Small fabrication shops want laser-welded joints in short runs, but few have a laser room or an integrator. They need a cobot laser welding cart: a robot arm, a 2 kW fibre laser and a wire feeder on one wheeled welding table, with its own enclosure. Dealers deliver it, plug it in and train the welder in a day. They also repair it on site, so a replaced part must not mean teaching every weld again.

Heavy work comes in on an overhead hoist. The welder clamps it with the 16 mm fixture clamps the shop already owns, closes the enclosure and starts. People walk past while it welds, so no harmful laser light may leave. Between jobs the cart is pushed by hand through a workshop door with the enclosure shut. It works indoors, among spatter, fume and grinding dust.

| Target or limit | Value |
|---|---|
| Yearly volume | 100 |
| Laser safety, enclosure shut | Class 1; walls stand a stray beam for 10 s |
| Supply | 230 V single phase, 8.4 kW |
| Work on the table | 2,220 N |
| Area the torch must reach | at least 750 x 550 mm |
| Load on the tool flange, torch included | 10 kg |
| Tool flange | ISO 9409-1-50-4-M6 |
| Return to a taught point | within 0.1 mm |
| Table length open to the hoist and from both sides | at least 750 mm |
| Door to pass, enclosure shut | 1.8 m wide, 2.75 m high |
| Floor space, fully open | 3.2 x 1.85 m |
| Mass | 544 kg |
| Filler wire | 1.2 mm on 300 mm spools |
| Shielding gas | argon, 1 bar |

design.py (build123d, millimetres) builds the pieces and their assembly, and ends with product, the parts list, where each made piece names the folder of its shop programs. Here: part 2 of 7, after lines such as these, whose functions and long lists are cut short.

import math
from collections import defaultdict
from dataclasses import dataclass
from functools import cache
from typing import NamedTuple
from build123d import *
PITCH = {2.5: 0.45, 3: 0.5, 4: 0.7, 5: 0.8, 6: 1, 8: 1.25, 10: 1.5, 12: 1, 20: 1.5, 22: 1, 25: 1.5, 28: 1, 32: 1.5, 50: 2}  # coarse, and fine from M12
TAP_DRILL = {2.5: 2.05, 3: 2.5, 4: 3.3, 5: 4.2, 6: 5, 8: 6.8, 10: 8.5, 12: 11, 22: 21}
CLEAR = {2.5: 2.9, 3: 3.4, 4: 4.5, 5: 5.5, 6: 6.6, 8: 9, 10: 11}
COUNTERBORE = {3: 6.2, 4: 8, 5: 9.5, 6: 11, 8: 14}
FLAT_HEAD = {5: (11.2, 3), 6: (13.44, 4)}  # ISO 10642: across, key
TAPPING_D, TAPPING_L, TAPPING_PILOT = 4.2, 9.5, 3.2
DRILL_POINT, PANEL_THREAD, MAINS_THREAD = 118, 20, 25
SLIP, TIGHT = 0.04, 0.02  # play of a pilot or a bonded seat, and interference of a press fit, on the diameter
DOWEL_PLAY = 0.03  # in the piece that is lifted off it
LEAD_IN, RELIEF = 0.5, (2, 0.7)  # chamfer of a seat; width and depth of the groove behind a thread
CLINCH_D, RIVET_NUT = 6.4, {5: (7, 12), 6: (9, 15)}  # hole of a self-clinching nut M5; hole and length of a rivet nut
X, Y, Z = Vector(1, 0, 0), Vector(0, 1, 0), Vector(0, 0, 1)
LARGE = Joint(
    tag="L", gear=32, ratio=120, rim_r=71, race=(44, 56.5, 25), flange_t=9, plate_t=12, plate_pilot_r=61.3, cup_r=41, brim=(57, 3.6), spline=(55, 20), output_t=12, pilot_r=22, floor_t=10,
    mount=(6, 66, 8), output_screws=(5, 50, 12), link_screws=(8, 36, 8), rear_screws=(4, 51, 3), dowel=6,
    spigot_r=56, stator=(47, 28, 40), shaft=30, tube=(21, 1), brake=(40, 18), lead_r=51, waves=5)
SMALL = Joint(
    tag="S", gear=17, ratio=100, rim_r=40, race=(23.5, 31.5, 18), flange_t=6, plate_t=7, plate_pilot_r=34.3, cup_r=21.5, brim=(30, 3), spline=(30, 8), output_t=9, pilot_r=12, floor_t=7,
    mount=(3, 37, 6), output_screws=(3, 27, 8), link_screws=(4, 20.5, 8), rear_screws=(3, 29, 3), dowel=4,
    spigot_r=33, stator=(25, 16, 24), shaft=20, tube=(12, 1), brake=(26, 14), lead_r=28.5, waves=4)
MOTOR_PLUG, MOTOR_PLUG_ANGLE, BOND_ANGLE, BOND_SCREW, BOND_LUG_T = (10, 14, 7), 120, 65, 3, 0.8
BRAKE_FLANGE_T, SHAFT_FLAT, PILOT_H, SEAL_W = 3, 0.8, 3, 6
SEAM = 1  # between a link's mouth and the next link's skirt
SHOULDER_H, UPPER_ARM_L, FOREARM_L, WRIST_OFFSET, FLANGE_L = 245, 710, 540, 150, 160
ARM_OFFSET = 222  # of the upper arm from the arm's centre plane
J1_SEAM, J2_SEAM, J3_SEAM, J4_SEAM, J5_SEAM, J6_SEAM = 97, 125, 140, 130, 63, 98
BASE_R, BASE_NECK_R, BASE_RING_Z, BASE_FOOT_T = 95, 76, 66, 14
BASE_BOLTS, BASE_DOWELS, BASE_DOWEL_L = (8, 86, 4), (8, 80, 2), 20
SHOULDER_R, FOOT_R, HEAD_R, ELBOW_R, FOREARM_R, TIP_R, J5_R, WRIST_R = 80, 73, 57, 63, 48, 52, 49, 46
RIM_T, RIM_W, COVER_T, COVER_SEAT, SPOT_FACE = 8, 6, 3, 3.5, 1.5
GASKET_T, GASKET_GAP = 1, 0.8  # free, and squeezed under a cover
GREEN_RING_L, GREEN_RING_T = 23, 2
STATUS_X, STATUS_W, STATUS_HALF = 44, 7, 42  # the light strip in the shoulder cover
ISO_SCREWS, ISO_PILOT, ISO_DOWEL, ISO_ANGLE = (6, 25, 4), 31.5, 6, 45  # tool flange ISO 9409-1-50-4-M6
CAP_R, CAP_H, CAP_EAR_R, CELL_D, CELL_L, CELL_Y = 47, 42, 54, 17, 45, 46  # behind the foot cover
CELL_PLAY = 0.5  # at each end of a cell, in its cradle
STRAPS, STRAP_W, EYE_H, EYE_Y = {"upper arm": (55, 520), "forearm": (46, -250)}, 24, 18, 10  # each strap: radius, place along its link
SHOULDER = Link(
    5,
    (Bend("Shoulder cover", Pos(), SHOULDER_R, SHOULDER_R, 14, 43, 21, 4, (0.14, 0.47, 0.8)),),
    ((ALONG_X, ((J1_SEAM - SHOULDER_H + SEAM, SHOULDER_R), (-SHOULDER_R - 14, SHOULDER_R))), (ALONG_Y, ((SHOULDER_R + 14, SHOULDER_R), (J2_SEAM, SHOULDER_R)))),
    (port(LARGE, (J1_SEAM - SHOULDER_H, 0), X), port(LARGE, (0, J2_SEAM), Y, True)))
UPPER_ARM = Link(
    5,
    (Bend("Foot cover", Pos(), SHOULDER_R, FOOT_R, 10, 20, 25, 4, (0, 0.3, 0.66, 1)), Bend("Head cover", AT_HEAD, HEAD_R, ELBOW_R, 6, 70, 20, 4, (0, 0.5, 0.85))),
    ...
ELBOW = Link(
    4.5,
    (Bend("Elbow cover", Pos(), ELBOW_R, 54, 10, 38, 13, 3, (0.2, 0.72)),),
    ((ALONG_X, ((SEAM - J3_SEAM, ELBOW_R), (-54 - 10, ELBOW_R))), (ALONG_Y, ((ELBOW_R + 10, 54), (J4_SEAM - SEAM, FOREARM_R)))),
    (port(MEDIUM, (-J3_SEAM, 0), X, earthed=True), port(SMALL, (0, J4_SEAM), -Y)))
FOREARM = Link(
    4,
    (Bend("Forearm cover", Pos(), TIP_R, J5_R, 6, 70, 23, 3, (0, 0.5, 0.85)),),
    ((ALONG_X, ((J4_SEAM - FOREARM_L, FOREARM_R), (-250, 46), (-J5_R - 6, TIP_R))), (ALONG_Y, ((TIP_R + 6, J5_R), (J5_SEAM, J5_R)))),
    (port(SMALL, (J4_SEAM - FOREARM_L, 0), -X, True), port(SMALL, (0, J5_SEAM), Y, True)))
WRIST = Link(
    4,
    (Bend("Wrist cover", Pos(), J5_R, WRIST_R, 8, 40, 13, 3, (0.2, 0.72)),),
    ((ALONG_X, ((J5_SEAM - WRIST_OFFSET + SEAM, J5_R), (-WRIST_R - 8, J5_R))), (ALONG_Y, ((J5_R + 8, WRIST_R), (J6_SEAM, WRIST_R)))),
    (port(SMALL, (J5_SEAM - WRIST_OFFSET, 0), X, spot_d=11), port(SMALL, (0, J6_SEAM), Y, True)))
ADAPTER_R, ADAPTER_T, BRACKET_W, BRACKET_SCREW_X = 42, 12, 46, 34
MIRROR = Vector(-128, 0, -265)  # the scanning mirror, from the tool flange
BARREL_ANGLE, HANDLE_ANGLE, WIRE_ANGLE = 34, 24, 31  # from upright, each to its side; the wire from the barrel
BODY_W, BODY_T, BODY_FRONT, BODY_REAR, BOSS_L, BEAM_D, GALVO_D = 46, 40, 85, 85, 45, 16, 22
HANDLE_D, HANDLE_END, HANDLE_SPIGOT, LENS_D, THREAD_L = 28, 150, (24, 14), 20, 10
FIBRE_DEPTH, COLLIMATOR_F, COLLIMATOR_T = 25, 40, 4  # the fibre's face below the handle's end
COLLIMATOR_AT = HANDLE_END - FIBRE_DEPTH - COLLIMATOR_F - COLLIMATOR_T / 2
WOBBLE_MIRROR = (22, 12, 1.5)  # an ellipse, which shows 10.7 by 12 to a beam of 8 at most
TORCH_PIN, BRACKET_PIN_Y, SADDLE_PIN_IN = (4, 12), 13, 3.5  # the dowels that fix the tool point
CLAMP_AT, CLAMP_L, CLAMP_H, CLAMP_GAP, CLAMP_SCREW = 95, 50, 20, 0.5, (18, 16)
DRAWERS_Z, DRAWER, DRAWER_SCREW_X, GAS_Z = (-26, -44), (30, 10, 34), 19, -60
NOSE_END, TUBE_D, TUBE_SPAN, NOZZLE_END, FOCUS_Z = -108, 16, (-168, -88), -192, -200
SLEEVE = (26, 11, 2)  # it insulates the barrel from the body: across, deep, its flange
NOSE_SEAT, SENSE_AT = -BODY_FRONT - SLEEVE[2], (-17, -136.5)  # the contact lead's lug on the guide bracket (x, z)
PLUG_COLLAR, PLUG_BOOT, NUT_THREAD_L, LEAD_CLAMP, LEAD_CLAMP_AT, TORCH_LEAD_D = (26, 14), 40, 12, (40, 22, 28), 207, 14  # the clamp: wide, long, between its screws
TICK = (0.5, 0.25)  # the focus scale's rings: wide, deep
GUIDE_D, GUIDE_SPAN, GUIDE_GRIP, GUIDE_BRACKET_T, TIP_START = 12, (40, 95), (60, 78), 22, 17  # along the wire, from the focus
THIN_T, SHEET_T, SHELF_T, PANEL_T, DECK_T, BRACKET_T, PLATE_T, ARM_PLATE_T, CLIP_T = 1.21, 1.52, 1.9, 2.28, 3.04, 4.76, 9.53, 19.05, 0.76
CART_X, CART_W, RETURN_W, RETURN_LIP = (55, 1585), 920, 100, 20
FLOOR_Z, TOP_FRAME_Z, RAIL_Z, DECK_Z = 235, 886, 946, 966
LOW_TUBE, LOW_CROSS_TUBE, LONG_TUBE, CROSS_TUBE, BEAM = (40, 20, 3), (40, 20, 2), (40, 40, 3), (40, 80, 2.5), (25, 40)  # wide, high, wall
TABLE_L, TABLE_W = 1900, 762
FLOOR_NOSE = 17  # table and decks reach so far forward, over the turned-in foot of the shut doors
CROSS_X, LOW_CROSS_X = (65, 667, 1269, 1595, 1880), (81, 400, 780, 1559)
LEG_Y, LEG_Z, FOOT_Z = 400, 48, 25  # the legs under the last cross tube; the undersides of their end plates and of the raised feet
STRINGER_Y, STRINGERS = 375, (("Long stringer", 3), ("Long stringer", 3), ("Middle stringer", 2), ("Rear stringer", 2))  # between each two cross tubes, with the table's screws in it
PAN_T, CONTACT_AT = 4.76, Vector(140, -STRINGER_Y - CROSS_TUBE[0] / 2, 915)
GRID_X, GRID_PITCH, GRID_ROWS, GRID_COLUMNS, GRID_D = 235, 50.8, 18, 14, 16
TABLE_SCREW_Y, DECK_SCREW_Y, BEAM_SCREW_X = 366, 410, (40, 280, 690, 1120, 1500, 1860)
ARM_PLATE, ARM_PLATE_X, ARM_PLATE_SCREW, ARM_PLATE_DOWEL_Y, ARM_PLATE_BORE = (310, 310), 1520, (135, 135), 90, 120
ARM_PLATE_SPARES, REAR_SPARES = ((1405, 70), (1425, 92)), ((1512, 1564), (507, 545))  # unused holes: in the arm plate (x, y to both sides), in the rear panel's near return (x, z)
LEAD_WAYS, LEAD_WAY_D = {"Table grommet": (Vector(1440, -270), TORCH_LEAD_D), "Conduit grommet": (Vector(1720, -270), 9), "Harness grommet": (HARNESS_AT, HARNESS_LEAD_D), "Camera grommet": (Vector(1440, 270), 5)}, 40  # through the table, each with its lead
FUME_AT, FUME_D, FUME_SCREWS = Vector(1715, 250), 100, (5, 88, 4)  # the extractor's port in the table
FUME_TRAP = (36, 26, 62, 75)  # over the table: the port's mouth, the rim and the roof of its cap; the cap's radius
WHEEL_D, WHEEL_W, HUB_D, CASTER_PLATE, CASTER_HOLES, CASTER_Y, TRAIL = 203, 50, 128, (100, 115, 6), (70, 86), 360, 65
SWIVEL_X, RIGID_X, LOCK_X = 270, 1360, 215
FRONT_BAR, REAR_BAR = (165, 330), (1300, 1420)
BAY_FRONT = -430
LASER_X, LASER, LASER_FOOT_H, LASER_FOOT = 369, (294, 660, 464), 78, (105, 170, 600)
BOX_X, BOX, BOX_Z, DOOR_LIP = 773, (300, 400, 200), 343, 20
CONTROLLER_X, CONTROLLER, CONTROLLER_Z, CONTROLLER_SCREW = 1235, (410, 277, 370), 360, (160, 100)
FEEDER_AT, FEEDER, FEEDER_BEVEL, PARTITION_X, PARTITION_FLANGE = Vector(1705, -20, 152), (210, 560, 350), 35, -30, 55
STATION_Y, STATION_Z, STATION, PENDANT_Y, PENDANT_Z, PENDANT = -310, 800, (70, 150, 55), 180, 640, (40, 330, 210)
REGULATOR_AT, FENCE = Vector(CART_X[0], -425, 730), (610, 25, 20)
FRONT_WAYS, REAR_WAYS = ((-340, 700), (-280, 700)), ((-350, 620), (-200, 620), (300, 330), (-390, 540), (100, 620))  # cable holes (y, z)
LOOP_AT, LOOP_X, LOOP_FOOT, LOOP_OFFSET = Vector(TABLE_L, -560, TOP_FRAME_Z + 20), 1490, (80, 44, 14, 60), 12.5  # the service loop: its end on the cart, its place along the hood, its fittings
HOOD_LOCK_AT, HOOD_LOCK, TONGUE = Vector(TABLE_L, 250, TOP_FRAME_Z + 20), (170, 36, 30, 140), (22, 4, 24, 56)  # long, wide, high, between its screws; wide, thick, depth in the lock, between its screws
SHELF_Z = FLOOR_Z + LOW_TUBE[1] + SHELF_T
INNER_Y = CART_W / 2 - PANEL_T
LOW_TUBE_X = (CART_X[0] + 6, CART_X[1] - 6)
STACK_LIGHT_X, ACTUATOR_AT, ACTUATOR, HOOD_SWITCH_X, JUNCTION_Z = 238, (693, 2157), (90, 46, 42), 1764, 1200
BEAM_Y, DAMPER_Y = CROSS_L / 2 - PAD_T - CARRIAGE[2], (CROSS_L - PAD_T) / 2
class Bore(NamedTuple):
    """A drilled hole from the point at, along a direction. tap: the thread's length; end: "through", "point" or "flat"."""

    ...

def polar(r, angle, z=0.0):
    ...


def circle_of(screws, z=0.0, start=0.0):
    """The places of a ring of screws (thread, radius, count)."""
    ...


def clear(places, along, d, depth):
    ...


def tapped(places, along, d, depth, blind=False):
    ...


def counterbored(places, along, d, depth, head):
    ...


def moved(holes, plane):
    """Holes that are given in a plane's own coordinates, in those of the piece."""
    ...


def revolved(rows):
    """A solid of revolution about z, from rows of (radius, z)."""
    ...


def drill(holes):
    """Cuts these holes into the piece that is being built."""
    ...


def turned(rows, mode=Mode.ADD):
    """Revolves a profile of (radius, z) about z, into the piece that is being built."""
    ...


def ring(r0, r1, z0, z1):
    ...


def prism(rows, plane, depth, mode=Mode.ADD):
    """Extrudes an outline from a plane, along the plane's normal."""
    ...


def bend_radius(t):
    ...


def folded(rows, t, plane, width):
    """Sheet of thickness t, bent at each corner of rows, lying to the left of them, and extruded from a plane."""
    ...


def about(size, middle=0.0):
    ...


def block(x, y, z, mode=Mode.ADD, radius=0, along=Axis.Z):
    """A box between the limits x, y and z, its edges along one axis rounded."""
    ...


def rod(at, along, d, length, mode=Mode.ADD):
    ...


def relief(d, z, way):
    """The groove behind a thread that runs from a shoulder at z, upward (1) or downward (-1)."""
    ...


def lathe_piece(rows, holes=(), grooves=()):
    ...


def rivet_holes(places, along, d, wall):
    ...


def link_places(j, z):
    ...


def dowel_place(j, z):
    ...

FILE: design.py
def make_strain_gauge():
    """One for each channel of the torque signal; the wave generator's ripple is taken out by the motor's angle."""
    with BuildPart() as gauge:
        block(about(3.5), about(6), (-0.3, 0))
    return gauge.part


def make_motor_plug():
    """It opens along the module's rim, so that the plugged module passes the link's mouth."""
    wide, long, high = MOTOR_PLUG
    with BuildPart() as plug:
        block(about(wide), about(long), (-high, 0), radius=1)
        block(about(wide - 2), (0, long / 2), (1 - high, -1), Mode.SUBTRACT)
        block(about(2), (0, long / 2), (-high, 1 - high), Mode.SUBTRACT)
    return plug.part


# ---------------------------------------------------------------- links
def bend_faces(bend, wall):
    """The corner's two halves, which flow from one leg's circle through the mitre to the other's; with wall, the room inside."""
    r_in, r_out, fillet = bend.r_in - wall, bend.r_out - wall, bend.fillet + wall
    inner, outer = Vector(-r_out, r_in), Vector(r_out, -r_in)
    sections = [(inner - X * fillet, Vector(-r_out - fillet, -r_in), r_in), (inner, outer, r_in), (inner, outer, r_out), (inner + Y * fillet, Vector(r_out, r_in + fillet), r_out)]
    half_circle = [1, 1 / 3, 1 / 3, 1]
    return [Face.make_bezier_surface([[a, a + Z * 2 * r * side, b + Z * 2 * r * side, b] for a, b, r in sections], [half_circle] * 4).moved(bend.at) for side in (1, -1)]


def leg_faces(axis, rows, wall):
    points = [Vector(r - wall, 0, along) for along, r in rows]
    side = Edge.make_line(*points) if points[0].X == points[-1].X and len(rows) == 2 else Edge.make_spline(points, [Z, Z])
    return [Face.revolve(side.rotate(Axis.Z, start), 180, Axis.Z).moved(axis.location) for start in (0, 180)]


@cache
def skin(link, wall=0.0):
    """A link's outer shape with its covers on; with wall, the room inside."""
    faces = [f for bend in link.bends for f in bend_faces(bend, wall)] + [f for axis, rows in link.legs for f in leg_faces(axis, rows, wall)]
    for (axis, rows), end in ((link.legs[0], 0), (link.legs[-1], -1)):
        along, r = rows[end]
        faces.append(Face(Wire([Edge.make_circle(r - wall, axis.offset(along), start, start + 180) for start in (0, 180)])))
    return Solid(Shell(faces))


def cover_plane(bend):
    out = polar(1, -bend.tilt)
    return Plane(bend.at * Plane(out * bend.cover_at, x_dir=Z.cross(out) * (1 if bend.tilt <= 45 else -1), z_dir=out).location)


@cache
def rim_line(link, bend, height):
    """The outline of the link at this height above a cover's seat, in the seat's plane."""
    plane = cover_plane(bend).offset(height)
    return plane.to_local_coords((skin(link) & Face.make_rect(400, 400, plane)).face().outer_wire())


@cache
def rim_points(link, bend, height, inset, shares):
    """Points inside that outline, at these shares of the way from its lower to its upper end, on both sides."""
    line = rim_line(link, bend, height)
    fine = [p for k in range(240) if (p := line.position_at(k / 240)).Y > 0]
    ends = line.bounding_box()
    middle = (ends.min.X + ends.max.X) / 2
    half = Edge.make_spline([Vector(ends.min.X, 0), *sorted(fine, key=lambda p: -math.atan2(p.Y, p.X - middle))[2:-2:3], Vector(ends.max.X, 0)], [Y, -Y])
    side = [half.position_at(s) + half.tangent_at(s).cross(Z) * inset for s in shares]
    side = [Vector(round(p.X, 1), round(p.Y, 1)) for p in side]
    return side + [Vector(p.X, -p.Y) for p in side[::-1] if p.Y]


def cover_screws(link, bend):
    return rim_points(link, bend, COVER_SEAT + 1, bend.screw + 2, bend.screws)


def rim_face(link, bend, height, inset):
    return Face(Wire([Edge.make_spline(rim_points(link, bend, height, inset, tuple(k / 12 for k in range(13))), periodic=True)]))


@cache
def opening(link, bend):
    """The opening under a cover, with a lug at each screw."""
    with BuildSketch() as hole:
        add(rim_face(link, bend, COVER_SEAT + 1, RIM_W))
        with Locations(cover_screws(link, bend)):
            Circle(bend.screw + 1.5, mode=Mode.SUBTRACT)
    return hole.sketch.face()


def above(bend, low, high=150):
    """The slab between two heights above a cover's seat."""
    return Solid.make_box(400, 240, high - low, Plane((-200, -120, low))).moved(cover_plane(bend).location)


def shaft_of(bend, face, low, high):
    return Solid.extrude(face.moved(Pos(0, 0, low)), Z * (high - low)).moved(cover_plane(bend).location)


def mouth_t(j):
    return 2 * j.mount[0] + 3


def port_metal(p, stock):
    """What stands inside the wall at a port: a mouth's flange, or a seat's seal land and floor."""
    j = p.joint
    reach = j.rim_r + 14
    if p.mouth:
        rings = [ring(j.spigot_r - stock, reach, -mouth_t(j), 1)]
    else:
        floor = j.top_z + j.floor_t + SPOT_FACE
        rings = [ring(j.seal_r - stock, reach, 0, SEAL_W + 3),
                 [(j.pilot_r - stock, j.top_z - stock), (j.output_r, j.top_z - stock), (j.output_r, j.top_z + 2), (reach, j.top_z + 2), (reach, floor), (j.pilot_r - stock, floor)]]
    return [revolved(rows).moved(p.at.location) for rows in rings]


@cache
def room(link, stock=0.0):
    """The hollow of a link; with stock, as it is cast."""
    with BuildPart() as hollow:
        add(skin(link, link.wall))
        for p in link.ports:
            add(port_metal(p, stock), mode=Mode.SUBTRACT)
        for bend in link.bends:
            add(above(bend, -RIM_T), mode=Mode.SUBTRACT)
            add(shaft_of(bend, opening(link, bend), -RIM_T - 0.01, 10))
    return hollow.part


def link_earth_frame(j):
    """On the inner face of a seat's floor, across from the dowel; a lug's tongue points outward."""
    return Pos(-j.link_screws[1], 0, j.top_z + j.floor_t + SPOT_FACE) * Rot(0, 0, 90)


def port_holes(p):
    j = p.joint
    if p.mouth:
        return moved(tapped(circle_of(j.mount), -Z, j.mount[0], mouth_t(j)), p.at)
    d, floor = j.link_screws[0], j.top_z + j.floor_t
    return moved(clear(link_places(j, j.top_z), Z, d, j.floor_t + SPOT_FACE) + [Bore(dowel_place(j, j.top_z), Z, j.dowel + DOWEL_PLAY, j.floor_t + SPOT_FACE, ream=True)]
                 + [Bore(at, -Z, max(p.spot_d, COUNTERBORE[d] + 1), SPOT_FACE, end="flat") for at in link_places(j, floor + SPOT_FACE)]
                 + tapped([link_earth_frame(j).position], -Z, 5, j.floor_t + SPOT_FACE) * p.earthed, p.at)


def rim_holes(link, bend):
    return moved(tapped(cover_screws(link, bend), -Z, bend.screw, RIM_T + 2 * PITCH[bend.screw], blind=True), cover_plane(bend))


def port_chamfers(p):
    """The lead-ins of a port's bores, as (radius, z)."""
    return [(p.joint.spigot_r, 0)] if p.mouth else [(p.joint.seal_r, SEAM)]


def cast_link(link, holes=()):
    with BuildPart() as casting:
        add(skin(link))
        add([above(bend, 0) for bend in link.bends], mode=Mode.SUBTRACT)
        add(room(link), mode=Mode.SUBTRACT)
        for p in link.ports:
            for r, z in port_chamfers(p):
                add(revolved([(0, z), (r + LEAD_IN, z), (r - 1, z + (LEAD_IN + 1) * (-1 if p.mouth else 1))]).moved(p.at.location), mode=Mode.SUBTRACT)
        drill([h for p in link.ports for h in port_holes(p)] + [h for bend in link.bends for h in rim_holes(link, bend)] + list(holes))
    return casting.part


def make_shoulder():
    return cast_link(SHOULDER)


def foot_floor():
    """The inner face of the upper arm's floor: z looks at the cover, y up the arm."""
    return Plane((J2_SEAM - ARM_OFFSET + LARGE.top_z + LARGE.floor_t + SPOT_FACE, 0), -Z, X)


def cap_places(z):
    return [Vector(side * CAP_EAR_R, 0, z) for side in (-1, 1)]


def cap_holes():
    return moved(tapped(cap_places(0), -Z, 5, 6, blind=True), foot_floor())


def make_upper_arm():
    return cast_link(UPPER_ARM, cap_holes())


def make_elbow():
    return cast_link(ELBOW)


def make_forearm():
    return cast_link(FOREARM)


def make_wrist():
    return cast_link(WRIST)


def lens_slab(bend):
    """Where the status light crosses the shoulder's cover."""
    return Solid.make_box(STATUS_W, 60, 2 * STATUS_HALF, Plane((STATUS_X, -bend.r_in, -STATUS_HALF)))


@cache
def cover_shell(link, bend):
    plane, places = cover_plane(bend), cover_screws(link, bend)
    with BuildPart() as inside:
        add(skin(link, COVER_T) & above(bend, COVER_SEAT))
        add(shaft_of(bend, opening(link, bend), 0, COVER_SEAT + 0.01))
        for at in places:
            rod(plane.from_local_coords(at), plane.z_dir, COUNTERBORE[bend.screw] + 3.5, 100, Mode.SUBTRACT)
    with BuildPart() as cover:
        add(skin(link) & above(bend, GASKET_GAP))
        add(inside.part, mode=Mode.SUBTRACT)
        drill(moved(clear(places, Z, bend.screw, COVER_SEAT) + [Bore(at + Z * COVER_SEAT, Z, COUNTERBORE[bend.screw], 100) for at in places], plane))
    return cover.part


def make_cover(link, bend):
    with BuildPart() as cover:
        add(cover_shell(link, bend))
        if link is SHOULDER:
            add(lens_slab(bend), mode=Mode.SUBTRACT)
    return cover.part


def make_status_lens():
    bend = SHOULDER.bends[0]
    with BuildPart() as lens:
        add(cover_shell(SHOULDER, bend))
        add(lens_slab(bend), mode=Mode.INTERSECT)
    return lens.part


def make_gasket(link, bend):
    with BuildPart() as gasket:
        with BuildSketch():
            add(rim_face(link, bend, GASKET_GAP, 0.3))
            add(opening(link, bend), mode=Mode.SUBTRACT)
            with Locations(cover_screws(link, bend)):
                Circle(CLEAR[bend.screw] / 2, mode=Mode.SUBTRACT)
        extrude(amount=GASKET_T)
    return gasket.part


def clip_places(z):
    return [Vector(side * (CELL_D + 9), CELL_Y + CELL_L / 2, z) for side in (-1, 1)]


def make_cable_cap():
    """It covers the ring of bolts, turns the harness up the arm, and cradles the two backup cells."""
    with BuildPart() as cap:
        rod((0, 0, 0), Z, 2 * CAP_R, CAP_H)
        fillet(cap.edges().sort_by(Axis.Z)[-1], 14)
        block(about(2 * CELL_D + 30), (30, CELL_Y + CELL_L + 2), (16, CAP_H), radius=4)
        for at in cap_places(0):
            rod(at, Z, 12, 3)
            block((at.X, 0.8 * at.X), about(12), (0, 3))
        turned([(0, 0), (CAP_R - 3, 0), (CAP_R - 3, CAP_H - 16), (CAP_R - 16, CAP_H - 3), (0, CAP_H - 3)], Mode.SUBTRACT)
        block(about(2 * CELL_D), (0, 100), (10, CAP_H - 7), Mode.SUBTRACT)
        for side in (-1, 1):
            rod((side * (CELL_D + 1) / 2, CELL_Y - CELL_PLAY, CAP_H + CELL_D / 2 - 3), Y, CELL_D, CELL_L + 2 * CELL_PLAY, Mode.SUBTRACT)
        drill(clear(cap_places(0), Z, 5, 3) + [Bore(at, -Z, TAPPING_PILOT, 12) for at in clip_places(CAP_H)])
    return cap.part


def make_cell_clip():
    half, high = CELL_D + 2, CELL_D - 3
    with BuildPart() as clip:
        folded([(-half - 13, 0), (-half, 0), (-half, high), (half, high), (half, 0), (half + 13, 0)], CLIP_T, Plane.XZ.offset(-10), 20)
        drill([Bore(Vector(at.X, 0, 0), Z, CLEAR[4], CLIP_T) for at in clip_places(0)])
    return clip.part


def make_backup_cell():
    return lathe_piece([(0, 0), (CELL_D / 2, 0, 0.5), (CELL_D / 2, CELL_L, 0.5), (0, CELL_L)])


def make_lead_strap(r):
    """Its eyes are slit, so that a lead with its plug on is pushed in from the side."""
    with BuildPart() as strap:
        with BuildSketch(Plane.XY.offset(-STRAP_W / 2)):
            Circle(r + 2.5)
            with Locations((r + EYE_H - 4, 0)):
                RectangleRounded(EYE_H + 18, 2 * EYE_Y + 26, 12)
            Circle(r, mode=Mode.SUBTRACT)
            with Locations([(r + EYE_H, y) for y in about(2 * EYE_Y)]):
                Circle(8.5, mode=Mode.SUBTRACT)
                Rectangle(EYE_H, 1, align=(Align.MIN, Align.CENTER), mode=Mode.SUBTRACT)
        extrude(amount=STRAP_W)
    return strap.part


def base_profile():
    bore_r, under = LARGE.spigot_r, J1_SEAM - 24
    return [(bore_r + 10, 0, 1), (BASE_R, 0, 0.5), (BASE_R, 8), (SHOULDER_R - 1, BASE_RING_Z), (BASE_NECK_R, BASE_RING_Z), (BASE_NECK_R, J1_SEAM, LEAD_IN),
            (bore_r, J1_SEAM, LEAD_IN), (bore_r, under), (bore_r + 7, under - 14)]


def base_holes():
    bolts = circle_of(BASE_BOLTS, BASE_FOOT_T, 45)
    return (tapped(circle_of(LARGE.mount, J1_SEAM), -Z, LARGE.mount[0], mouth_t(LARGE) + 1, blind=True) + clear(bolts, -Z, BASE_BOLTS[0], BASE_FOOT_T)
            + [Bore(at + Z * (BASE_RING_Z - BASE_FOOT_T), -Z, 18, BASE_RING_Z - BASE_FOOT_T, end="flat") for at in bolts])


def base_dowel_holes():
    return [Bore(at, Z, BASE_DOWELS[0] + DOWEL_PLAY, BASE_DOWEL_L / 2 + 2, end="point", ream=True) for at in circle_of(BASE_DOWELS)]


def make_arm_base():
    return lathe_piece(base_profile(), base_holes() + base_dowel_holes())


def make_base_ring():
    top = J1_SEAM - BASE_RING_Z
    return lathe_piece([(BASE_NECK_R + 0.1, 0), (SHOULDER_R - 1, 0), (SHOULDER_R, top, 0.5), (BASE_NECK_R + 0.1, top)])


def make_wrist_ring():
    return lathe_piece([(WRIST_R + 0.15, 0), (WRIST_R + GREEN_RING_T, 0, 0.8), (WRIST_R + GREEN_RING_T, GREEN_RING_L, 0.5), (WRIST_R + 0.15, GREEN_RING_L)])


def tool_flange_profile():
    j, face = SMALL, FLANGE_L - J6_SEAM
    return [(j.seal_r, SEAM, LEAD_IN), (WRIST_R, SEAM, 0.3), (WRIST_R, face - 16), (WRIST_R - 2, face - 12), (WRIST_R - 2, face, LEAD_IN), (ISO_PILOT / 2, face, LEAD_IN), (ISO_PILOT / 2, face - 6),
            (j.pilot_r, face - 6), (j.pilot_r, j.top_z, LEAD_IN), (j.seal_r, j.top_z)]


def tool_flange_holes():
    j, face = SMALL, FLANGE_L - J6_SEAM
    thick = face - j.top_z
    return (counterbored(link_places(j, face), -Z, j.link_screws[0], thick, thick - j.floor_t) + tapped(circle_of(ISO_SCREWS, face, ISO_ANGLE), -Z, ISO_SCREWS[0], thick)
            + [Bore(polar(ISO_SCREWS[1], ISO_ANGLE + 45, face), -Z, ISO_DOWEL - TIGHT, thick, ream=True), Bore(dowel_place(j, face), -Z, j.dowel + DOWEL_PLAY, thick, ream=True)])


def make_tool_flange():
    return lathe_piece(tool_flange_profile(), tool_flange_holes())


# ---------------------------------------------------------------- torch
def slope(angle):
    """The direction that leans from z toward x by this angle."""
    return Vector(math.sin(math.radians(angle)), 0, math.cos(math.radians(angle)))


TORCH = Plane(MIRROR, slope(BARREL_ANGLE - 90), slope(BARREL_ANGLE))
HANDLE = Plane(MIRROR, slope(90 - HANDLE_ANGLE), slope(-HANDLE_ANGLE))
TO_HANDLE, TO_WIRE = slope(BARREL_ANGLE + HANDLE_ANGLE), slope(-WIRE_ANGLE)
WIRE = Plane(Z * FOCUS_Z, slope(90 - WIRE_ANGLE), TO_WIRE)
SPIGOT_PIN_AT = BOSS_L - HANDLE_SPIGOT[1] / 2


def side_view(point, *radius):
    return (point.X, point.Z, *radius)


def adapter_profile():
    pilot_r = (ISO_PILOT - SLIP) / 2
    return [(6, -ADAPTER_T, 0.5), (ADAPTER_R, -ADAPTER_T, 0.5), (ADAPTER_R, 0, 0.5), (pilot_r, 0), (pilot_r, 5, 1), (6, 5, 0.5)]


def bracket_screws(z):
    return [Vector(side * BRACKET_SCREW_X, 0, z) for side in (-1, 1)]


def bracket_pins(z):
    return [Vector(side * BRACKET_SCREW_X, side * BRACKET_PIN_Y, z) for side in (-1, 1)]


def adapter_holes():
    return (counterbored(circle_of(ISO_SCREWS, -ADAPTER_T, 45), Z, 6, ADAPTER_T, 6.5) + tapped(bracket_screws(-ADAPTER_T), Z, 6, ADAPTER_T)
            + [Bore(polar(ISO_SCREWS[1], 0, -ADAPTER_T), Z, ISO_DOWEL + DOWEL_PLAY, ADAPTER_T, ream=True)]
            + [Bore(at, Z, TORCH_PIN[0] - TIGHT, ADAPTER_T, ream=True) for at in bracket_pins(-ADAPTER_T)])


def make_torch_adapter():
    return lathe_piece(adapter_profile(), adapter_holes())


def make_cable_bush():
    return lathe_piece(ring(1.5, 6.5, 0, 4.5))


def make_adapter_ring():
    return lathe_piece([(ADAPTER_R + 0.1, -ADAPTER_T), (WRIST_R - 1, -ADAPTER_T, 0.8), (WRIST_R - 1, 0, 0.5), (ADAPTER_R + 0.1, 0)])


def clamp_places(x):
    return [Vector(x, side * CLAMP_SCREW[0], CLAMP_AT + end * CLAMP_SCREW[1]) for side in (-1, 1) for end in (-1, 1)]


def bracket_outline():
    saddle = [HANDLE.from_local_coords((x, 0, CLAMP_AT + end * CLAMP_L / 2)) for x, end in ((CLAMP_H + 6, 1), (CLAMP_GAP, 1), (CLAMP_GAP, -1), (CLAMP_H + 6, -1))]
    return [(-ADAPTER_R, -ADAPTER_T), side_view(saddle[0], 11), *map(side_view, saddle[1:]), (-80, -160, 40), (ADAPTER_R, -28, 6), (ADAPTER_R, -ADAPTER_T)]


def teach_pad():
    """The middle of the teach buttons on the bracket's upper face, and the way down that face."""
    top, end = (Vector(x, 0, z) for x, z, *_ in bracket_outline()[:2])
    down = (end - top).normalized()
    return top + down * 70, down


def bracket_holes():
    seats = bracket_screws(-ADAPTER_T - 10)
    return (clear(bracket_screws(-ADAPTER_T), -Z, 6, 10) + [Bore(at - Z * depth, Z, COUNTERBORE[6], depth, end="flat") for at, depth in zip(seats, (98, 22))]
            + moved(tapped(clamp_places(CLAMP_GAP), X, 4, 12, blind=True), HANDLE) + [Bore(Vector(0, 4, 4 - ADAPTER_T), Vector(0, -1, -1).normalized(), 8, 44)]
            + [Bore(at, -Z, TORCH_PIN[0] + DOWEL_PLAY, TORCH_PIN[1] / 2 + 2, end="point", ream=True) for at in bracket_pins(-ADAPTER_T)]
            + moved([Bore(Vector(HANDLE_D / 2 - 0.2, 0, CLAMP_AT), X, TORCH_PIN[0] - TIGHT, TORCH_PIN[1] - SADDLE_PIN_IN + 1.5, end="point", ream=True)], HANDLE))


def make_torch_bracket():
    with BuildPart() as bracket:
        prism(bracket_outline(), Plane.XZ.offset(-BRACKET_W / 2), BRACKET_W)
        rod(HANDLE.from_local_coords(Z * (CLAMP_AT - CLAMP_L / 2)), HANDLE.z_dir, HANDLE_D, CLAMP_L, Mode.SUBTRACT)
        drill(bracket_holes())
    return bracket.part


def stay_screws(x, z=CLAMP_AT):
    return grid([x], both(CLAMP_SCREW[0]), z)


def clamp_holes():
    return clear([at - Z * CLAMP_AT for at in clamp_places(CLAMP_H)], -X, 4, CLAMP_H - CLAMP_GAP) + tapped(stay_screws(CLAMP_H, 0), -X, 4, 12, blind=True)


def make_handle_clamp():
    with BuildPart() as half:
        block((CLAMP_GAP, CLAMP_H), about(BRACKET_W), about(CLAMP_L))
        chamfer(half.edges().filter_by(Axis.Z).group_by(Axis.X)[-1], 1)
        rod((0, 0, -CLAMP_L / 2), Z, HANDLE_D, CLAMP_L, Mode.SUBTRACT)
        drill(clamp_holes())
    return half.part


def body_outline():
    half, boss, across = BODY_W / 2, TO_HANDLE * BOSS_L, Y.cross(TO_HANDLE) * 19
    return [(5 - half, -BODY_FRONT), (half - 5, -BODY_FRONT), (half, 15 - BODY_FRONT), (half, -25, 10), side_view(boss + across), side_view(boss - across),
            (half - 3, 50, 10), (half - 3, BODY_REAR, 4), (3 - half, BODY_REAR, 4), (-half, 0), (-half, 15 - BODY_FRONT)]


def drawer_screws(y, z):
    return [Vector(side * DRAWER_SCREW_X, y, z) for side in (-1, 1)]


def body_holes():
    front, boss = Vector(0, 0, -BODY_FRONT), TO_HANDLE * BOSS_L
    return ([Bore(front, Z, BEAM_D, BODY_FRONT + 20), Bore(Z * BODY_REAR, -Z, GALVO_D, BODY_REAR - 20, end="point"), Bore(boss, -TO_HANDLE, BEAM_D, BOSS_L - 4, end="point")]
            + [Bore(front, Z, SLEEVE[0], SLEEVE[1] + 0.5, end="flat"), Bore(boss, -TO_HANDLE, HANDLE_SPIGOT[0], HANDLE_SPIGOT[1] + 0.5, end="flat")]
            + [Bore(TO_HANDLE * SPIGOT_PIN_AT + Y * BODY_T / 2, -Y, TORCH_PIN[0] - TIGHT, (BODY_T - HANDLE_SPIGOT[0]) / 2 + 0.5, ream=True)]
            + tapped([Vector(BODY_W / 2, 0, GAS_Z)], -X, 5, BODY_W / 2 - 6) + tapped([Vector(0, BODY_T / 2, BODY_REAR - 20)], -Y, 4, BODY_T / 2 - 10)
            + [h for z in DRAWERS_Z for h in tapped(drawer_screws(BODY_T / 2, z), -Y, 3, 7, blind=True)])


def drawer_slot(z, play=0.0):
    with BuildSketch(Plane.XZ.offset(-BODY_T / 2)) as slot:
        with Locations((0, z)):
            SlotOverall(DRAWER[0] - play, DRAWER[1] - play)
    return slot.sketch


def make_torch_body():
    with BuildPart() as body:
        prism(body_outline(), Plane.XZ.offset(-BODY_T / 2), BODY_T)
        for z in DRAWERS_Z:
            extrude(drawer_slot(z), DRAWER[2], mode=Mode.SUBTRACT)
        drill(body_holes())
    return body.part


def drawer_holes():
    return clear(drawer_screws(BODY_T / 2, 0), Y, 3, 3) + [Bore(Z * DRAWER[1] / 2, -Z, BEAM_D, DRAWER[1]), Bore(Z * DRAWER[1] / 2, -Z, LENS_D + 0.5, DRAWER[1] / 2 + 1.5, end="flat")]


def make_lens_drawer():
    with BuildPart() as drawer:
        block(about(BODY_W), (BODY_T / 2, BODY_T / 2 + 3), about(DRAWER[1] + 4), radius=3, along=Axis.Y)
        extrude(drawer_slot(0, 0.2), DRAWER[2] - 0.5)
        drill(drawer_holes())
    return drawer.part


def make_lens(thick):
    return lathe_piece([(0, 0), (LENS_D / 2, 0), (LENS_D / 2, thick, 0.3), (0, thick)])


def make_lens_ring():
    """Pressed into a drawer, it holds the glass on its seat and seals round it."""
    return lathe_piece(ring(BEAM_D / 2, LENS_D / 2 + 0.5, 0, 2.8))


def make_galvanometer():
    """Its shaft ends on the mirror's back; the mirror's face passes through the origin."""
    long, wide, thick = WOBBLE_MIRROR
    normal = (TO_HANDLE - Z).normalized()
    with BuildPart() as galvo:
        turned([(0, 4.5), (2, 4.5), (2, 22), (GALVO_D / 2 - 0.05, 22, 1), (GALVO_D / 2 - 0.05, BODY_REAR), (15, BODY_REAR), (15, BODY_REAR + 4, 1), (5, BODY_REAR + 4), (5, BODY_REAR + 12), (0, BODY_REAR + 12)])
        with BuildSketch(Plane((0, 0, 0), normal.cross(Y), normal)):
            Ellipse(long / 2, wide / 2)
        extrude(amount=-thick)
    return galvo.part


def handle_profile():
    spigot_r, end = (HANDLE_SPIGOT[0] - SLIP) / 2, BOSS_L - HANDLE_SPIGOT[1]
    return [(BEAM_D / 2, end, 0.3), (spigot_r, end, 0.8), (spigot_r, BOSS_L), (HANDLE_D / 2, BOSS_L, 0.3), (HANDLE_D / 2, HANDLE_END, 1),
            ((LENS_D + SLIP) / 2, HANDLE_END, LEAD_IN), ((LENS_D + SLIP) / 2, COLLIMATOR_AT), (BEAM_D / 2, COLLIMATOR_AT)]


def handle_holes():
    """One dowel clocks the body on the handle, another the handle in its saddle."""
    pins = [(Vector(0, -HANDLE_SPIGOT[0] / 2, SPIGOT_PIN_AT), Y), (Vector(HANDLE_D / 2, 0, CLAMP_AT), -X)]
    return [Bore(at, along, TORCH_PIN[0] + DOWEL_PLAY, 5, ream=True) for at, along in pins]


def make_torch_handle():
    return lathe_piece(handle_profile(), handle_holes(), [relief(HANDLE_D, HANDLE_END - NUT_THREAD_L, 1)])


def make_fibre_plug():
    """Its collar seats on the handle's end, which fixes the focus; two contacts there open the laser's fibre interlock if it lifts."""
    r, high = PLUG_COLLAR[0] / 2, PLUG_COLLAR[1]
    return lathe_piece([(0, -FIBRE_DEPTH), (LENS_D / 2, -FIBRE_DEPTH, 1), (LENS_D / 2, 0), (r, 0), (r, high, 1), (10, high), (7.5, PLUG_BOOT), (0, PLUG_BOOT)])


def fibre_nut_holes():
    return tapped([Z * (3 - NUT_THREAD_L)], Z, HANDLE_D, NUT_THREAD_L - 1)


def make_fibre_nut():
    r, high, low = PLUG_COLLAR[0] / 2 + 0.2, PLUG_COLLAR[1], 3 - NUT_THREAD_L
    return lathe_piece([(HANDLE_D / 2, low), (17, low, 0.5), (17, high + 3, 1), (10.2, high + 3), (10.2, high), (r, high), (r, 2), (HANDLE_D / 2, 2)])


def lead_clamp_screws(x):
    return [Vector(x, y, LEAD_CLAMP_AT) for y in about(LEAD_CLAMP[2])]


def make_lead_stay():
    """It lies on the handle's clamp, clear round the heads of that clamp's screws, and takes the pull and twist of the lead off the plug."""
    with BuildPart() as stay:
        block((-CLAMP_H - DECK_T, -CLAMP_H), about(BRACKET_W + 6), (CLAMP_AT - CLAMP_L / 2, LEAD_CLAMP_AT + LEAD_CLAMP[1] / 2), radius=4, along=Axis.X)
        drill([Bore(at, -X, COUNTERBORE[4], DECK_T) for at in clamp_places(-CLAMP_H)])
        drill(clear(stay_screws(-CLAMP_H), -X, 4, DECK_T) + clear(lead_clamp_screws(-CLAMP_H), -X, 5, DECK_T))
    return stay.part


def lead_clamp_holes():
    return tapped(lead_clamp_screws(-CLAMP_H), X, 5, 12, blind=True)


def make_lead_clamp():
    """Its two halves are drawn as one"""
    with BuildPart() as clamp:
        block((-CLAMP_H, TORCH_LEAD_D), about(LEAD_CLAMP[0]), about(LEAD_CLAMP[1], LEAD_CLAMP_AT), radius=3)
        drill(lead_clamp_holes() + [Bore(Z * (LEAD_CLAMP_AT - LEAD_CLAMP[1] / 2), Z, TORCH_LEAD_D, LEAD_CLAMP[1])])
    return clamp.part


def make_gas_fitting():
    return lathe_piece([(1.2, -5), (2.5, -5), (2.5, 0), (6, 0), (6, 18, 1), (3, 18), (3, 6), (1.2, 6)])


def sleeve_profile():
    r, top = (SLEEVE[0] - SLIP) / 2, SLEEVE[1] - BODY_FRONT
    return [(9.5, NOSE_SEAT), (15, NOSE_SEAT, 0.3), (15, -BODY_FRONT), (r, -BODY_FRONT), (r, top, LEAD_IN), (9.5, top)]


def sleeve_holes():
    return tapped([Z * NOSE_SEAT], Z, 22, SLEEVE[1] + SLEEVE[2])


def make_nose_sleeve():
    """Collar, tube, nozzle and wire guide touch no other metal, so the laser can tell when they meet the work."""
    return lathe_piece(sleeve_profile(), sleeve_holes())

def nose_profile():
    bore_r = TUBE_D / 2
    return [(bore_r, NOSE_END, LEAD_IN), (12, NOSE_END), (15, NOSE_END + 4), (15, NOSE_SEAT, 0.5), (11, NOSE_SEAT), (11, NOSE_SEAT + THREAD_L, 0.8), (bore_r, NOSE_SEAT + THREAD_L, 0.3)]


def nose_holes():
    return tapped([Vector(15, 0, NOSE_END + 11)], -X, 4, 8)


def make_lock_collar():
    return lathe_piece(nose_profile(), nose_holes(), [relief(22, NOSE_SEAT, 1)])


def tube_profile():
    low, high = TUBE_SPAN
    return [(TAP_DRILL[12] / 2, low), (TUBE_D / 2 + 1, low, 0.5), (TUBE_D / 2 + 1, low + 20), ((TUBE_D - SLIP) / 2, low + 23), ((TUBE_D - SLIP) / 2, high, LEAD_IN), (TAP_DRILL[12] / 2, high)]


def tube_ticks():
    """The focus scale: where each of its engraved rings begins."""
    return [NOSE_END - 1.5 - 2 * k for k in range(5)]


def tube_holes():
    return tapped([Z * TUBE_SPAN[0]], Z, 12, THREAD_L)


def make_focus_tube():
    return lathe_piece(tube_profile(), tube_holes(), [ring(TUBE_D / 2 - TICK[1], TUBE_D, z, z + TICK[0]) for z in tube_ticks()])


def nozzle_profile():
    seat = TUBE_SPAN[0]
    return [(2, NOZZLE_END), (4, NOZZLE_END, 0.4), (TUBE_D / 2 + 1, seat - 5), (TUBE_D / 2 + 1, seat, 0.3), (6, seat), (6, seat + 8, 0.8), (2, seat + 8)]


def nozzle_holes():
    return [Bore(Z * (TUBE_SPAN[0] + 8), -Z, 8, 20, end="point")]


def make_nozzle():
    return lathe_piece(nozzle_profile(), nozzle_holes(), [relief(12, TUBE_SPAN[0], 1)])


def guide_bracket_outline():
    near, far = GUIDE_GRIP
    corners = [WIRE.from_local_coords((x, 0, z)) for x, z in ((10, far), (-12, far), (-12, near), (7, near))]
    return [(14, corners[3].Z, 3), (14, corners[0].Z, 3), *map(side_view, corners[:3]), side_view(corners[3], 7)]


def sense_frame():
    return facing((SENSE_AT[0], -GUIDE_BRACKET_T / 2, SENSE_AT[1]), Y, -X)


def guide_bracket_holes():
    top, low = guide_bracket_outline()[1][1], guide_bracket_outline()[0][1]
    return ([Bore(Z * top, -Z, TUBE_D, top - low, ream=True)] + tapped([Vector(14, 0, (top + low) / 2)], -X, 4, 7)
            + moved([Bore(Z * GUIDE_GRIP[1], -Z, GUIDE_D, GUIDE_GRIP[1] - GUIDE_GRIP[0], ream=True)] + tapped([Vector(-12, 0, sum(GUIDE_GRIP) / 2)], X, 4, 7), WIRE)
            + tapped([sense_frame().position], Y, BOND_SCREW, 7, blind=True))


def make_guide_bracket():
    with BuildPart() as bracket:
        prism(guide_bracket_outline(), Plane.XZ.offset(-GUIDE_BRACKET_T / 2), GUIDE_BRACKET_T)
        drill(guide_bracket_holes())
    return bracket.part


def guide_profile():
    low, high = GUIDE_SPAN
    return [(2.5, low), ((GUIDE_D - SLIP) / 2, low, LEAD_IN), ((GUIDE_D - SLIP) / 2, GUIDE_GRIP[1]), (7, GUIDE_GRIP[1], 0.3), (7, high, 0.5), (2.5, high)]


def guide_holes():
    return tapped([Z * GUIDE_SPAN[0]], Z, 6, THREAD_L) + tapped([Z * GUIDE_SPAN[1]], -Z, 6, THREAD_L)


def make_wire_guide():
    return lathe_piece(guide_profile(), guide_holes())


def make_conduit_nipple():
    return lathe_piece([(1, -8), (3, -8, 0.5), (3, 0), (6, 0), (6, 16, 1), (4.5, 16), (4.5, 4), (1, 4)])


def tip_profile():
    seat = GUIDE_SPAN[0]
    return [(0.7, TIP_START), (2, TIP_START, 0.3), (4.5, seat - 6), (4.5, seat, 0.3), (3, seat), (3, seat + 8, 0.7), (0.7, seat + 8)]


def tip_holes():
    return [Bore(Z * (GUIDE_SPAN[0] + 8), -Z, 2.5, 22, end="point")]


def make_wire_tip():
    return lathe_piece(tip_profile(), tip_holes(), [relief(6, GUIDE_SPAN[0], 1)])


def make_teach_buttons():
    with BuildPart() as pad:
        block(about(70), about(30), (0, 6), radius=6)
        for x in (-16, 16):
            rod((x, 0, 6), Z, 18, 2)
    return pad.part


# ---------------------------------------------------------------- cart: the welded frame
def grid(xs, ys, z=0.0):
    return [Vector(x, y, z) for x in xs for y in ys]


def both(y):
    return -y, y


def tube(section, length, holes=()):
    """Rectangular steel tube along x from 0, standing on z = 0."""
    wide, high, wall = section
    with BuildPart() as piece:
        block((0, length), about(wide), (0, high), radius=2 * wall, along=Axis.X)
        block((0, length), about(wide - 2 * wall), (wall, high - wall), Mode.SUBTRACT, wall, Axis.X)
        if holes:
            drill(holes)
    return piece.part


def plate(x, y, t, holes=(), radius=0):
    with BuildPart() as piece:
        block(x, y, (0, t), radius=radius)
        if holes:
            drill(holes)
    return piece.part


LOW_SIDE_L, LOW_CROSS_L, CROSS_TUBE_L = LOW_TUBE_X[1] - LOW_TUBE_X[0], 2 * (INNER_Y - LOW_TUBE[0]), 2 * (BEAM_Y - LONG_TUBE[0])
BEAM_MIDDLE = BEAM_Y - BEAM[0] / 2


def make_low_side_tube():
    return tube(LOW_TUBE, LOW_SIDE_L)


def make_low_cross_tube():
    return tube(LOW_CROSS_TUBE, LOW_CROSS_L)


def cross_tube_holes(rear):
    """The last one carries the service loop's fitting and the hood's lock on its -y face."""
    wide, high, wall = CROSS_TUBE
    way = Vector(CROSS_TUBE_L / 2 + LOOP_AT.Y, -wide / 2, LOOP_AT.Z - TOP_FRAME_Z)
    loop = [Bore(way, Y, 20, wide)] + rivet_holes([way + Vector(x, 0, LOOP_OFFSET) for x in about(LOOP_FOOT[3])], Y, 5, wall)
    lock = rivet_holes(grid(about(HOOD_LOCK[3], CROSS_TUBE_L / 2 + HOOD_LOCK_AT.Y), [-wide / 2], HOOD_LOCK_AT.Z - TOP_FRAME_Z), Y, 5, wall)
    return rivet_holes(grid([CROSS_TUBE_L / 2 + y for y in both(TABLE_SCREW_Y) + both(DECK_SCREW_Y)], [0], high), -Z, 6, wall) + (loop + lock) * rear


def make_cross_tube(rear):
    return tube(CROSS_TUBE, CROSS_TUBE_L, cross_tube_holes(rear))


def stringer_length(bay):
    return CROSS_X[bay + 1] - CROSS_X[bay] - CROSS_TUBE[0]


def stringer_screws(bay):
    """The table's screws in its top, and the spatter pan's in the underside of the long ones."""
    length, count = stringer_length(bay), STRINGERS[bay][1]
    xs = [length * (k + 1) / (count + 1) for k in range(count)]
    return grid(xs, [STRINGER_Y - TABLE_SCREW_Y], CROSS_TUBE[1]), grid(xs[::2], [0]) * (bay < 2)


def stringer_holes(bay):
    top, under = stringer_screws(bay)
    return rivet_holes(top, -Z, 6, CROSS_TUBE[2]) + rivet_holes(under, Z, 6, CROSS_TUBE[2])


def make_stringer(bay):
    """The stringers stiffen the table under the arm, and wall in the room under its holes."""
    return tube(CROSS_TUBE, stringer_length(bay), stringer_holes(bay))


def stringer_frame(bay, side):
    return Pos(CROSS_X[bay + (side > 0)] - side * CROSS_TUBE[0] / 2, side * STRINGER_Y, TOP_FRAME_Z) * Rot(0, 0, 90 + 90 * side)


def on_stringers(face, z):
    """The places of the screws in the stringers' tops (0) or undersides (1), at this height."""
    return [Vector(*tuple((stringer_frame(bay, side) * Pos(at)).position)[:2], z) for bay in range(len(STRINGERS)) for side in (-1, 1) for at in stringer_screws(bay)[face]]


def hood_switch_screws(y, z):
    return grid([HOOD_SWITCH_X + x for x in both(32)], [y], z)


def long_tube_holes(side):
    wide, high, wall = LONG_TUBE
    holes = rivet_holes(grid(BEAM_SCREW_X, [side * (wide - BEAM[0]) / 2], high), -Z, 6, 2 * wall)
    return holes + rivet_holes(hood_switch_screws(-wide / 2, high / 2 - 2), Y, 5, wall) * (side < 0)


def make_long_tube(side):
    return tube(LONG_TUBE, TABLE_L, long_tube_holes(side))


def make_rear_leg():
    return tube(LONG_TUBE, TOP_FRAME_Z - LEG_Z - PLATE_T)


def leg_plate_holes():
    return tapped([Vector()], Z, 10, PLATE_T)


def make_leg_plate():
    return plate(about(LONG_TUBE[0]), about(LONG_TUBE[1]), PLATE_T, leg_plate_holes(), radius=3)


def make_levelling_foot():
    """Drawn raised, for wheeling; its stem has room in the leg."""
    return lathe_piece([(0, 0), (25, 0, 1), (25, 8), (9, 12), (9, 20), (5, 20), (5, 95, 0.8), (0, 95)])


def make_tube_plug():
    wide, high, wall = LONG_TUBE
    with BuildPart() as plug:
        block((0, 3), about(wide - 1), about(high - 1), radius=2 * wall, along=Axis.X)
        block((-10, 0), about(wide - 2 * wall + 0.8), about(high - 2 * wall + 0.8), radius=wall, along=Axis.X)
        block((-10, 0), about(wide - 4 * wall), about(high - 4 * wall), Mode.SUBTRACT, wall, Axis.X)
    return plug.part


def caster_bolts(x, y, z=0.0):
    return grid(about(CASTER_HOLES[0], x), about(CASTER_HOLES[1], y), z)


def caster_bar_holes(front):
    places = [p for y in both(CASTER_Y) for p in caster_bolts(SWIVEL_X if front else RIGID_X, y)] + caster_bolts(LOCK_X, 0) * front
    return tapped(places, Z, 10, PLATE_T)


def make_caster_bar(front):
    access = [Bore(at, Z, 20, PLATE_T) for at in laser_screws(0) if front and at.X < FRONT_BAR[1]]
    return plate(FRONT_BAR if front else REAR_BAR, about(LOW_CROSS_L), PLATE_T, caster_bar_holes(front) + access)


def laser_screws(z):
    return grid([LASER_X + x for x in both(LASER_FOOT[0])], [BAY_FRONT + y for y in LASER_FOOT[1:]], z)


def controller_screws(z):
    return grid([CONTROLLER_X - CONTROLLER_SCREW[0], CONTROLLER_X - 40], [BAY_FRONT + CONTROLLER[1] / 2 + y for y in both(CONTROLLER_SCREW[1])], z)[::3]


def make_shelf():
    return plate(LOW_TUBE_X, about(2 * INNER_Y - 4), SHELF_T, clear(laser_screws(0), Z, 6, SHELF_T) + [Bore(at, Z, 20, SHELF_T) for at in controller_screws(0)])


def side_panel_screws(xs, y):
    return [Vector(x, y, z) for x in xs for z in (300, 560, 820)]


def station_screws(x):
    return [Vector(x, STATION_Y + y, STATION_Z - 45) for y in both(50)]


def holder_screws(x):
    return [Vector(x, PENDANT_Y + y, PENDANT_Z + 130) for y in both(120)]


def regulator_screws(x):
    return [Vector(x, REGULATOR_AT.Y + y, REGULATOR_AT.Z) for y in both(17)]


def feeder_bracket_screws(x):
    return [Vector(x, FEEDER_AT.Y + y, z) for y in both(170) for z in (280, 320)]


def end_panel_nuts(front):
    """The holes for its self-clinching nuts: those in its face, and those in its far return."""
    x, inward = (CART_X[0], X) if front else (CART_X[1], -X)
    face = station_screws(x) + holder_screws(x) + regulator_screws(x) if front else feeder_bracket_screws(x)
    return [Bore(at, inward, CLINCH_D, PANEL_T) for at in face], [Bore(at, -Y, CLINCH_D, PANEL_T) for at in side_panel_screws([x + inward.X * (RETURN_W - 15)], CART_W / 2)]


def end_panel_holes(front):
    x, inward, ways = (CART_X[0], X, FRONT_WAYS) if front else (CART_X[1], -X, REAR_WAYS)
    spares = [] if front else clear([Vector(x, -CART_W / 2, z) for x in REAR_SPARES[0] for z in REAR_SPARES[1]], Y, 5, PANEL_T)
    return sum(end_panel_nuts(front), spares) + [Bore(Vector(x, *way), inward, MAINS_THREAD + 0.5 if way == REAR_WAYS[2] else 20, PANEL_T) for way in ways]


def make_end_panel(front):
    x, back = (CART_X[0], CART_X[0] + RETURN_W) if front else (CART_X[1], CART_X[1] - RETURN_W)
    side = CART_W / 2 * (1 if front else -1)
    lip = side - math.copysign(RETURN_LIP, side)  # it keeps the return from buckling, and stands on the shelf
    with BuildPart() as panel:
        folded([(back, lip), (back, side), (x, side), (x, -side), (back, -side), (back, -lip)], PANEL_T, Plane.XY.offset(FLOOR_Z), TOP_FRAME_Z - FLOOR_Z)
        block(about(2 * (PANEL_T + bend_radius(PANEL_T)) + 2, back), about(CART_W), (FLOOR_Z, SHELF_Z), Mode.SUBTRACT)
        drill(end_panel_holes(front))
    return panel.part


def make_spatter_pan():
    front, back = CART_X[0] + PANEL_T + 1, CROSS_X[2] + CROSS_TUBE[0] / 2
    return plate((front, back), both(STRINGER_Y + CROSS_TUBE[0] / 2), PAN_T, clear(on_stringers(1, 0), Z, 6, PAN_T), radius=3)


def box_screws(z):
    return grid([BOX_X + x for x in both(100)], [BAY_FRONT + 75], z)


def riser_holes(box):
    return [Bore(at, -Z, CLINCH_D, PANEL_T) for at in box_screws(BOX_Z)] if box else clear(controller_screws(CONTROLLER_Z), -Z, 6, PANEL_T)


def make_riser(box):
    """The black stand under the electrical box or the controller."""
    x, wide, top = (BOX_X, BOX[0], BOX_Z) if box else (CONTROLLER_X, CONTROLLER[0], CONTROLLER_Z)
    front, back = (BAY_FRONT + DOOR_LIP + 3, BAY_FRONT + BOX[2]) if box else (BAY_FRONT, BAY_FRONT + CONTROLLER[1])
    with BuildPart() as riser:
        folded([(back, SHELF_Z), (back, top), (front, top), (front, SHELF_Z)], PANEL_T, Plane.YZ.offset(x - wide / 2), wide)
        drill(riser_holes(box))
    return riser.part


# ---------------------------------------------------------------- cart: table, rails and running gear
def grid_place(row, column, z=0.0):
    return Vector(GRID_X + GRID_PITCH * row, GRID_PITCH * (column - (GRID_COLUMNS - 1) / 2), z)


def arm_plate_screws(z):
    return grid([ARM_PLATE_X + x for x in both(ARM_PLATE_SCREW[0])], both(ARM_PLATE_SCREW[1]), z)


def arm_plate_dowels(z):
    return [Vector(ARM_PLATE_X + side * ARM_PLATE_SCREW[0], -side * ARM_PLATE_DOWEL_Y, z) for side in (-1, 1)]


def table_screws(z):
    return grid(CROSS_X, both(TABLE_SCREW_Y), z) + on_stringers(0, z)


def fume_screws(z):
    return [FUME_AT + at for at in circle_of(FUME_SCREWS, z, 45)]


def make_fume_spigot():
    """The extractor's hose goes on below the table. The cap's skirt hangs lower than the mouth, so no ray passes even without a hose."""
    (mouth, rim, roof, cap_r), r, flange_r = FUME_TRAP, FUME_D / 2, FUME_SCREWS[1] + 10
    with BuildPart() as spigot:
        turned([(r - 1, -85), (r, -85), (r, 0), (flange_r, 0), (flange_r, 1.5), (r, 1.5), (r, mouth), (r - 1, mouth)])
        turned([(0, roof), (cap_r, roof), (cap_r, rim), (cap_r + 1, rim), (cap_r + 1, roof + 1, 1), (0, roof + 1)])
        for at in circle_of((0, r + 12, 4), 1.5):
            rod(at, Z, 5, roof - 1)
        drill(clear(circle_of(FUME_SCREWS, 0, 45), Z, FUME_SCREWS[0], 1.5))
    return spigot.part


def table_holes():
    fixings = [h._replace(sink=FLAT_HEAD[6][0]) for h in clear(table_screws(PLATE_T), -Z, 6, PLATE_T)] + [Bore(at, -Z, BASE_DOWELS[0] - TIGHT, PLATE_T, ream=True) for at in arm_plate_dowels(PLATE_T)]
    ways = [Bore(at, Z, LEAD_WAY_D, PLATE_T) for at, _ in LEAD_WAYS.values()] + [Bore(FUME_AT, Z, FUME_D + 1, PLATE_T)]
    return fixings + tapped(arm_plate_screws(PLATE_T), -Z, 8, PLATE_T) + tapped(fume_screws(PLATE_T), -Z, FUME_SCREWS[0], PLATE_T) + ways


def make_table():
    with BuildPart() as table:
        with BuildSketch():
            with Locations(((TABLE_L - FLOOR_NOSE) / 2, 0)):
                RectangleRounded(TABLE_L + FLOOR_NOSE, TABLE_W, 3)
            with Locations((GRID_X + GRID_PITCH * (GRID_ROWS - 1) / 2, 0)), GridLocations(GRID_PITCH, GRID_PITCH, GRID_ROWS, GRID_COLUMNS):
                Circle(GRID_D / 2, mode=Mode.SUBTRACT)
        extrude(amount=PLATE_T)
        drill(table_holes())
    return table.part


def deck_screws(side, z):
    return grid(CROSS_X, [side * DECK_SCREW_Y], z), grid(BEAM_SCREW_X, [side * BEAM_MIDDLE], z)


def make_side_deck():
    """One shape for both sides: the far one lies on its other face."""
    inner, outer = deck_screws(-1, 0)
    return plate((-FLOOR_NOSE, TABLE_L), (-BEAM_Y - 3, -TABLE_W / 2), DECK_T, clear(inner + outer, Z, 6, DECK_T), radius=2)
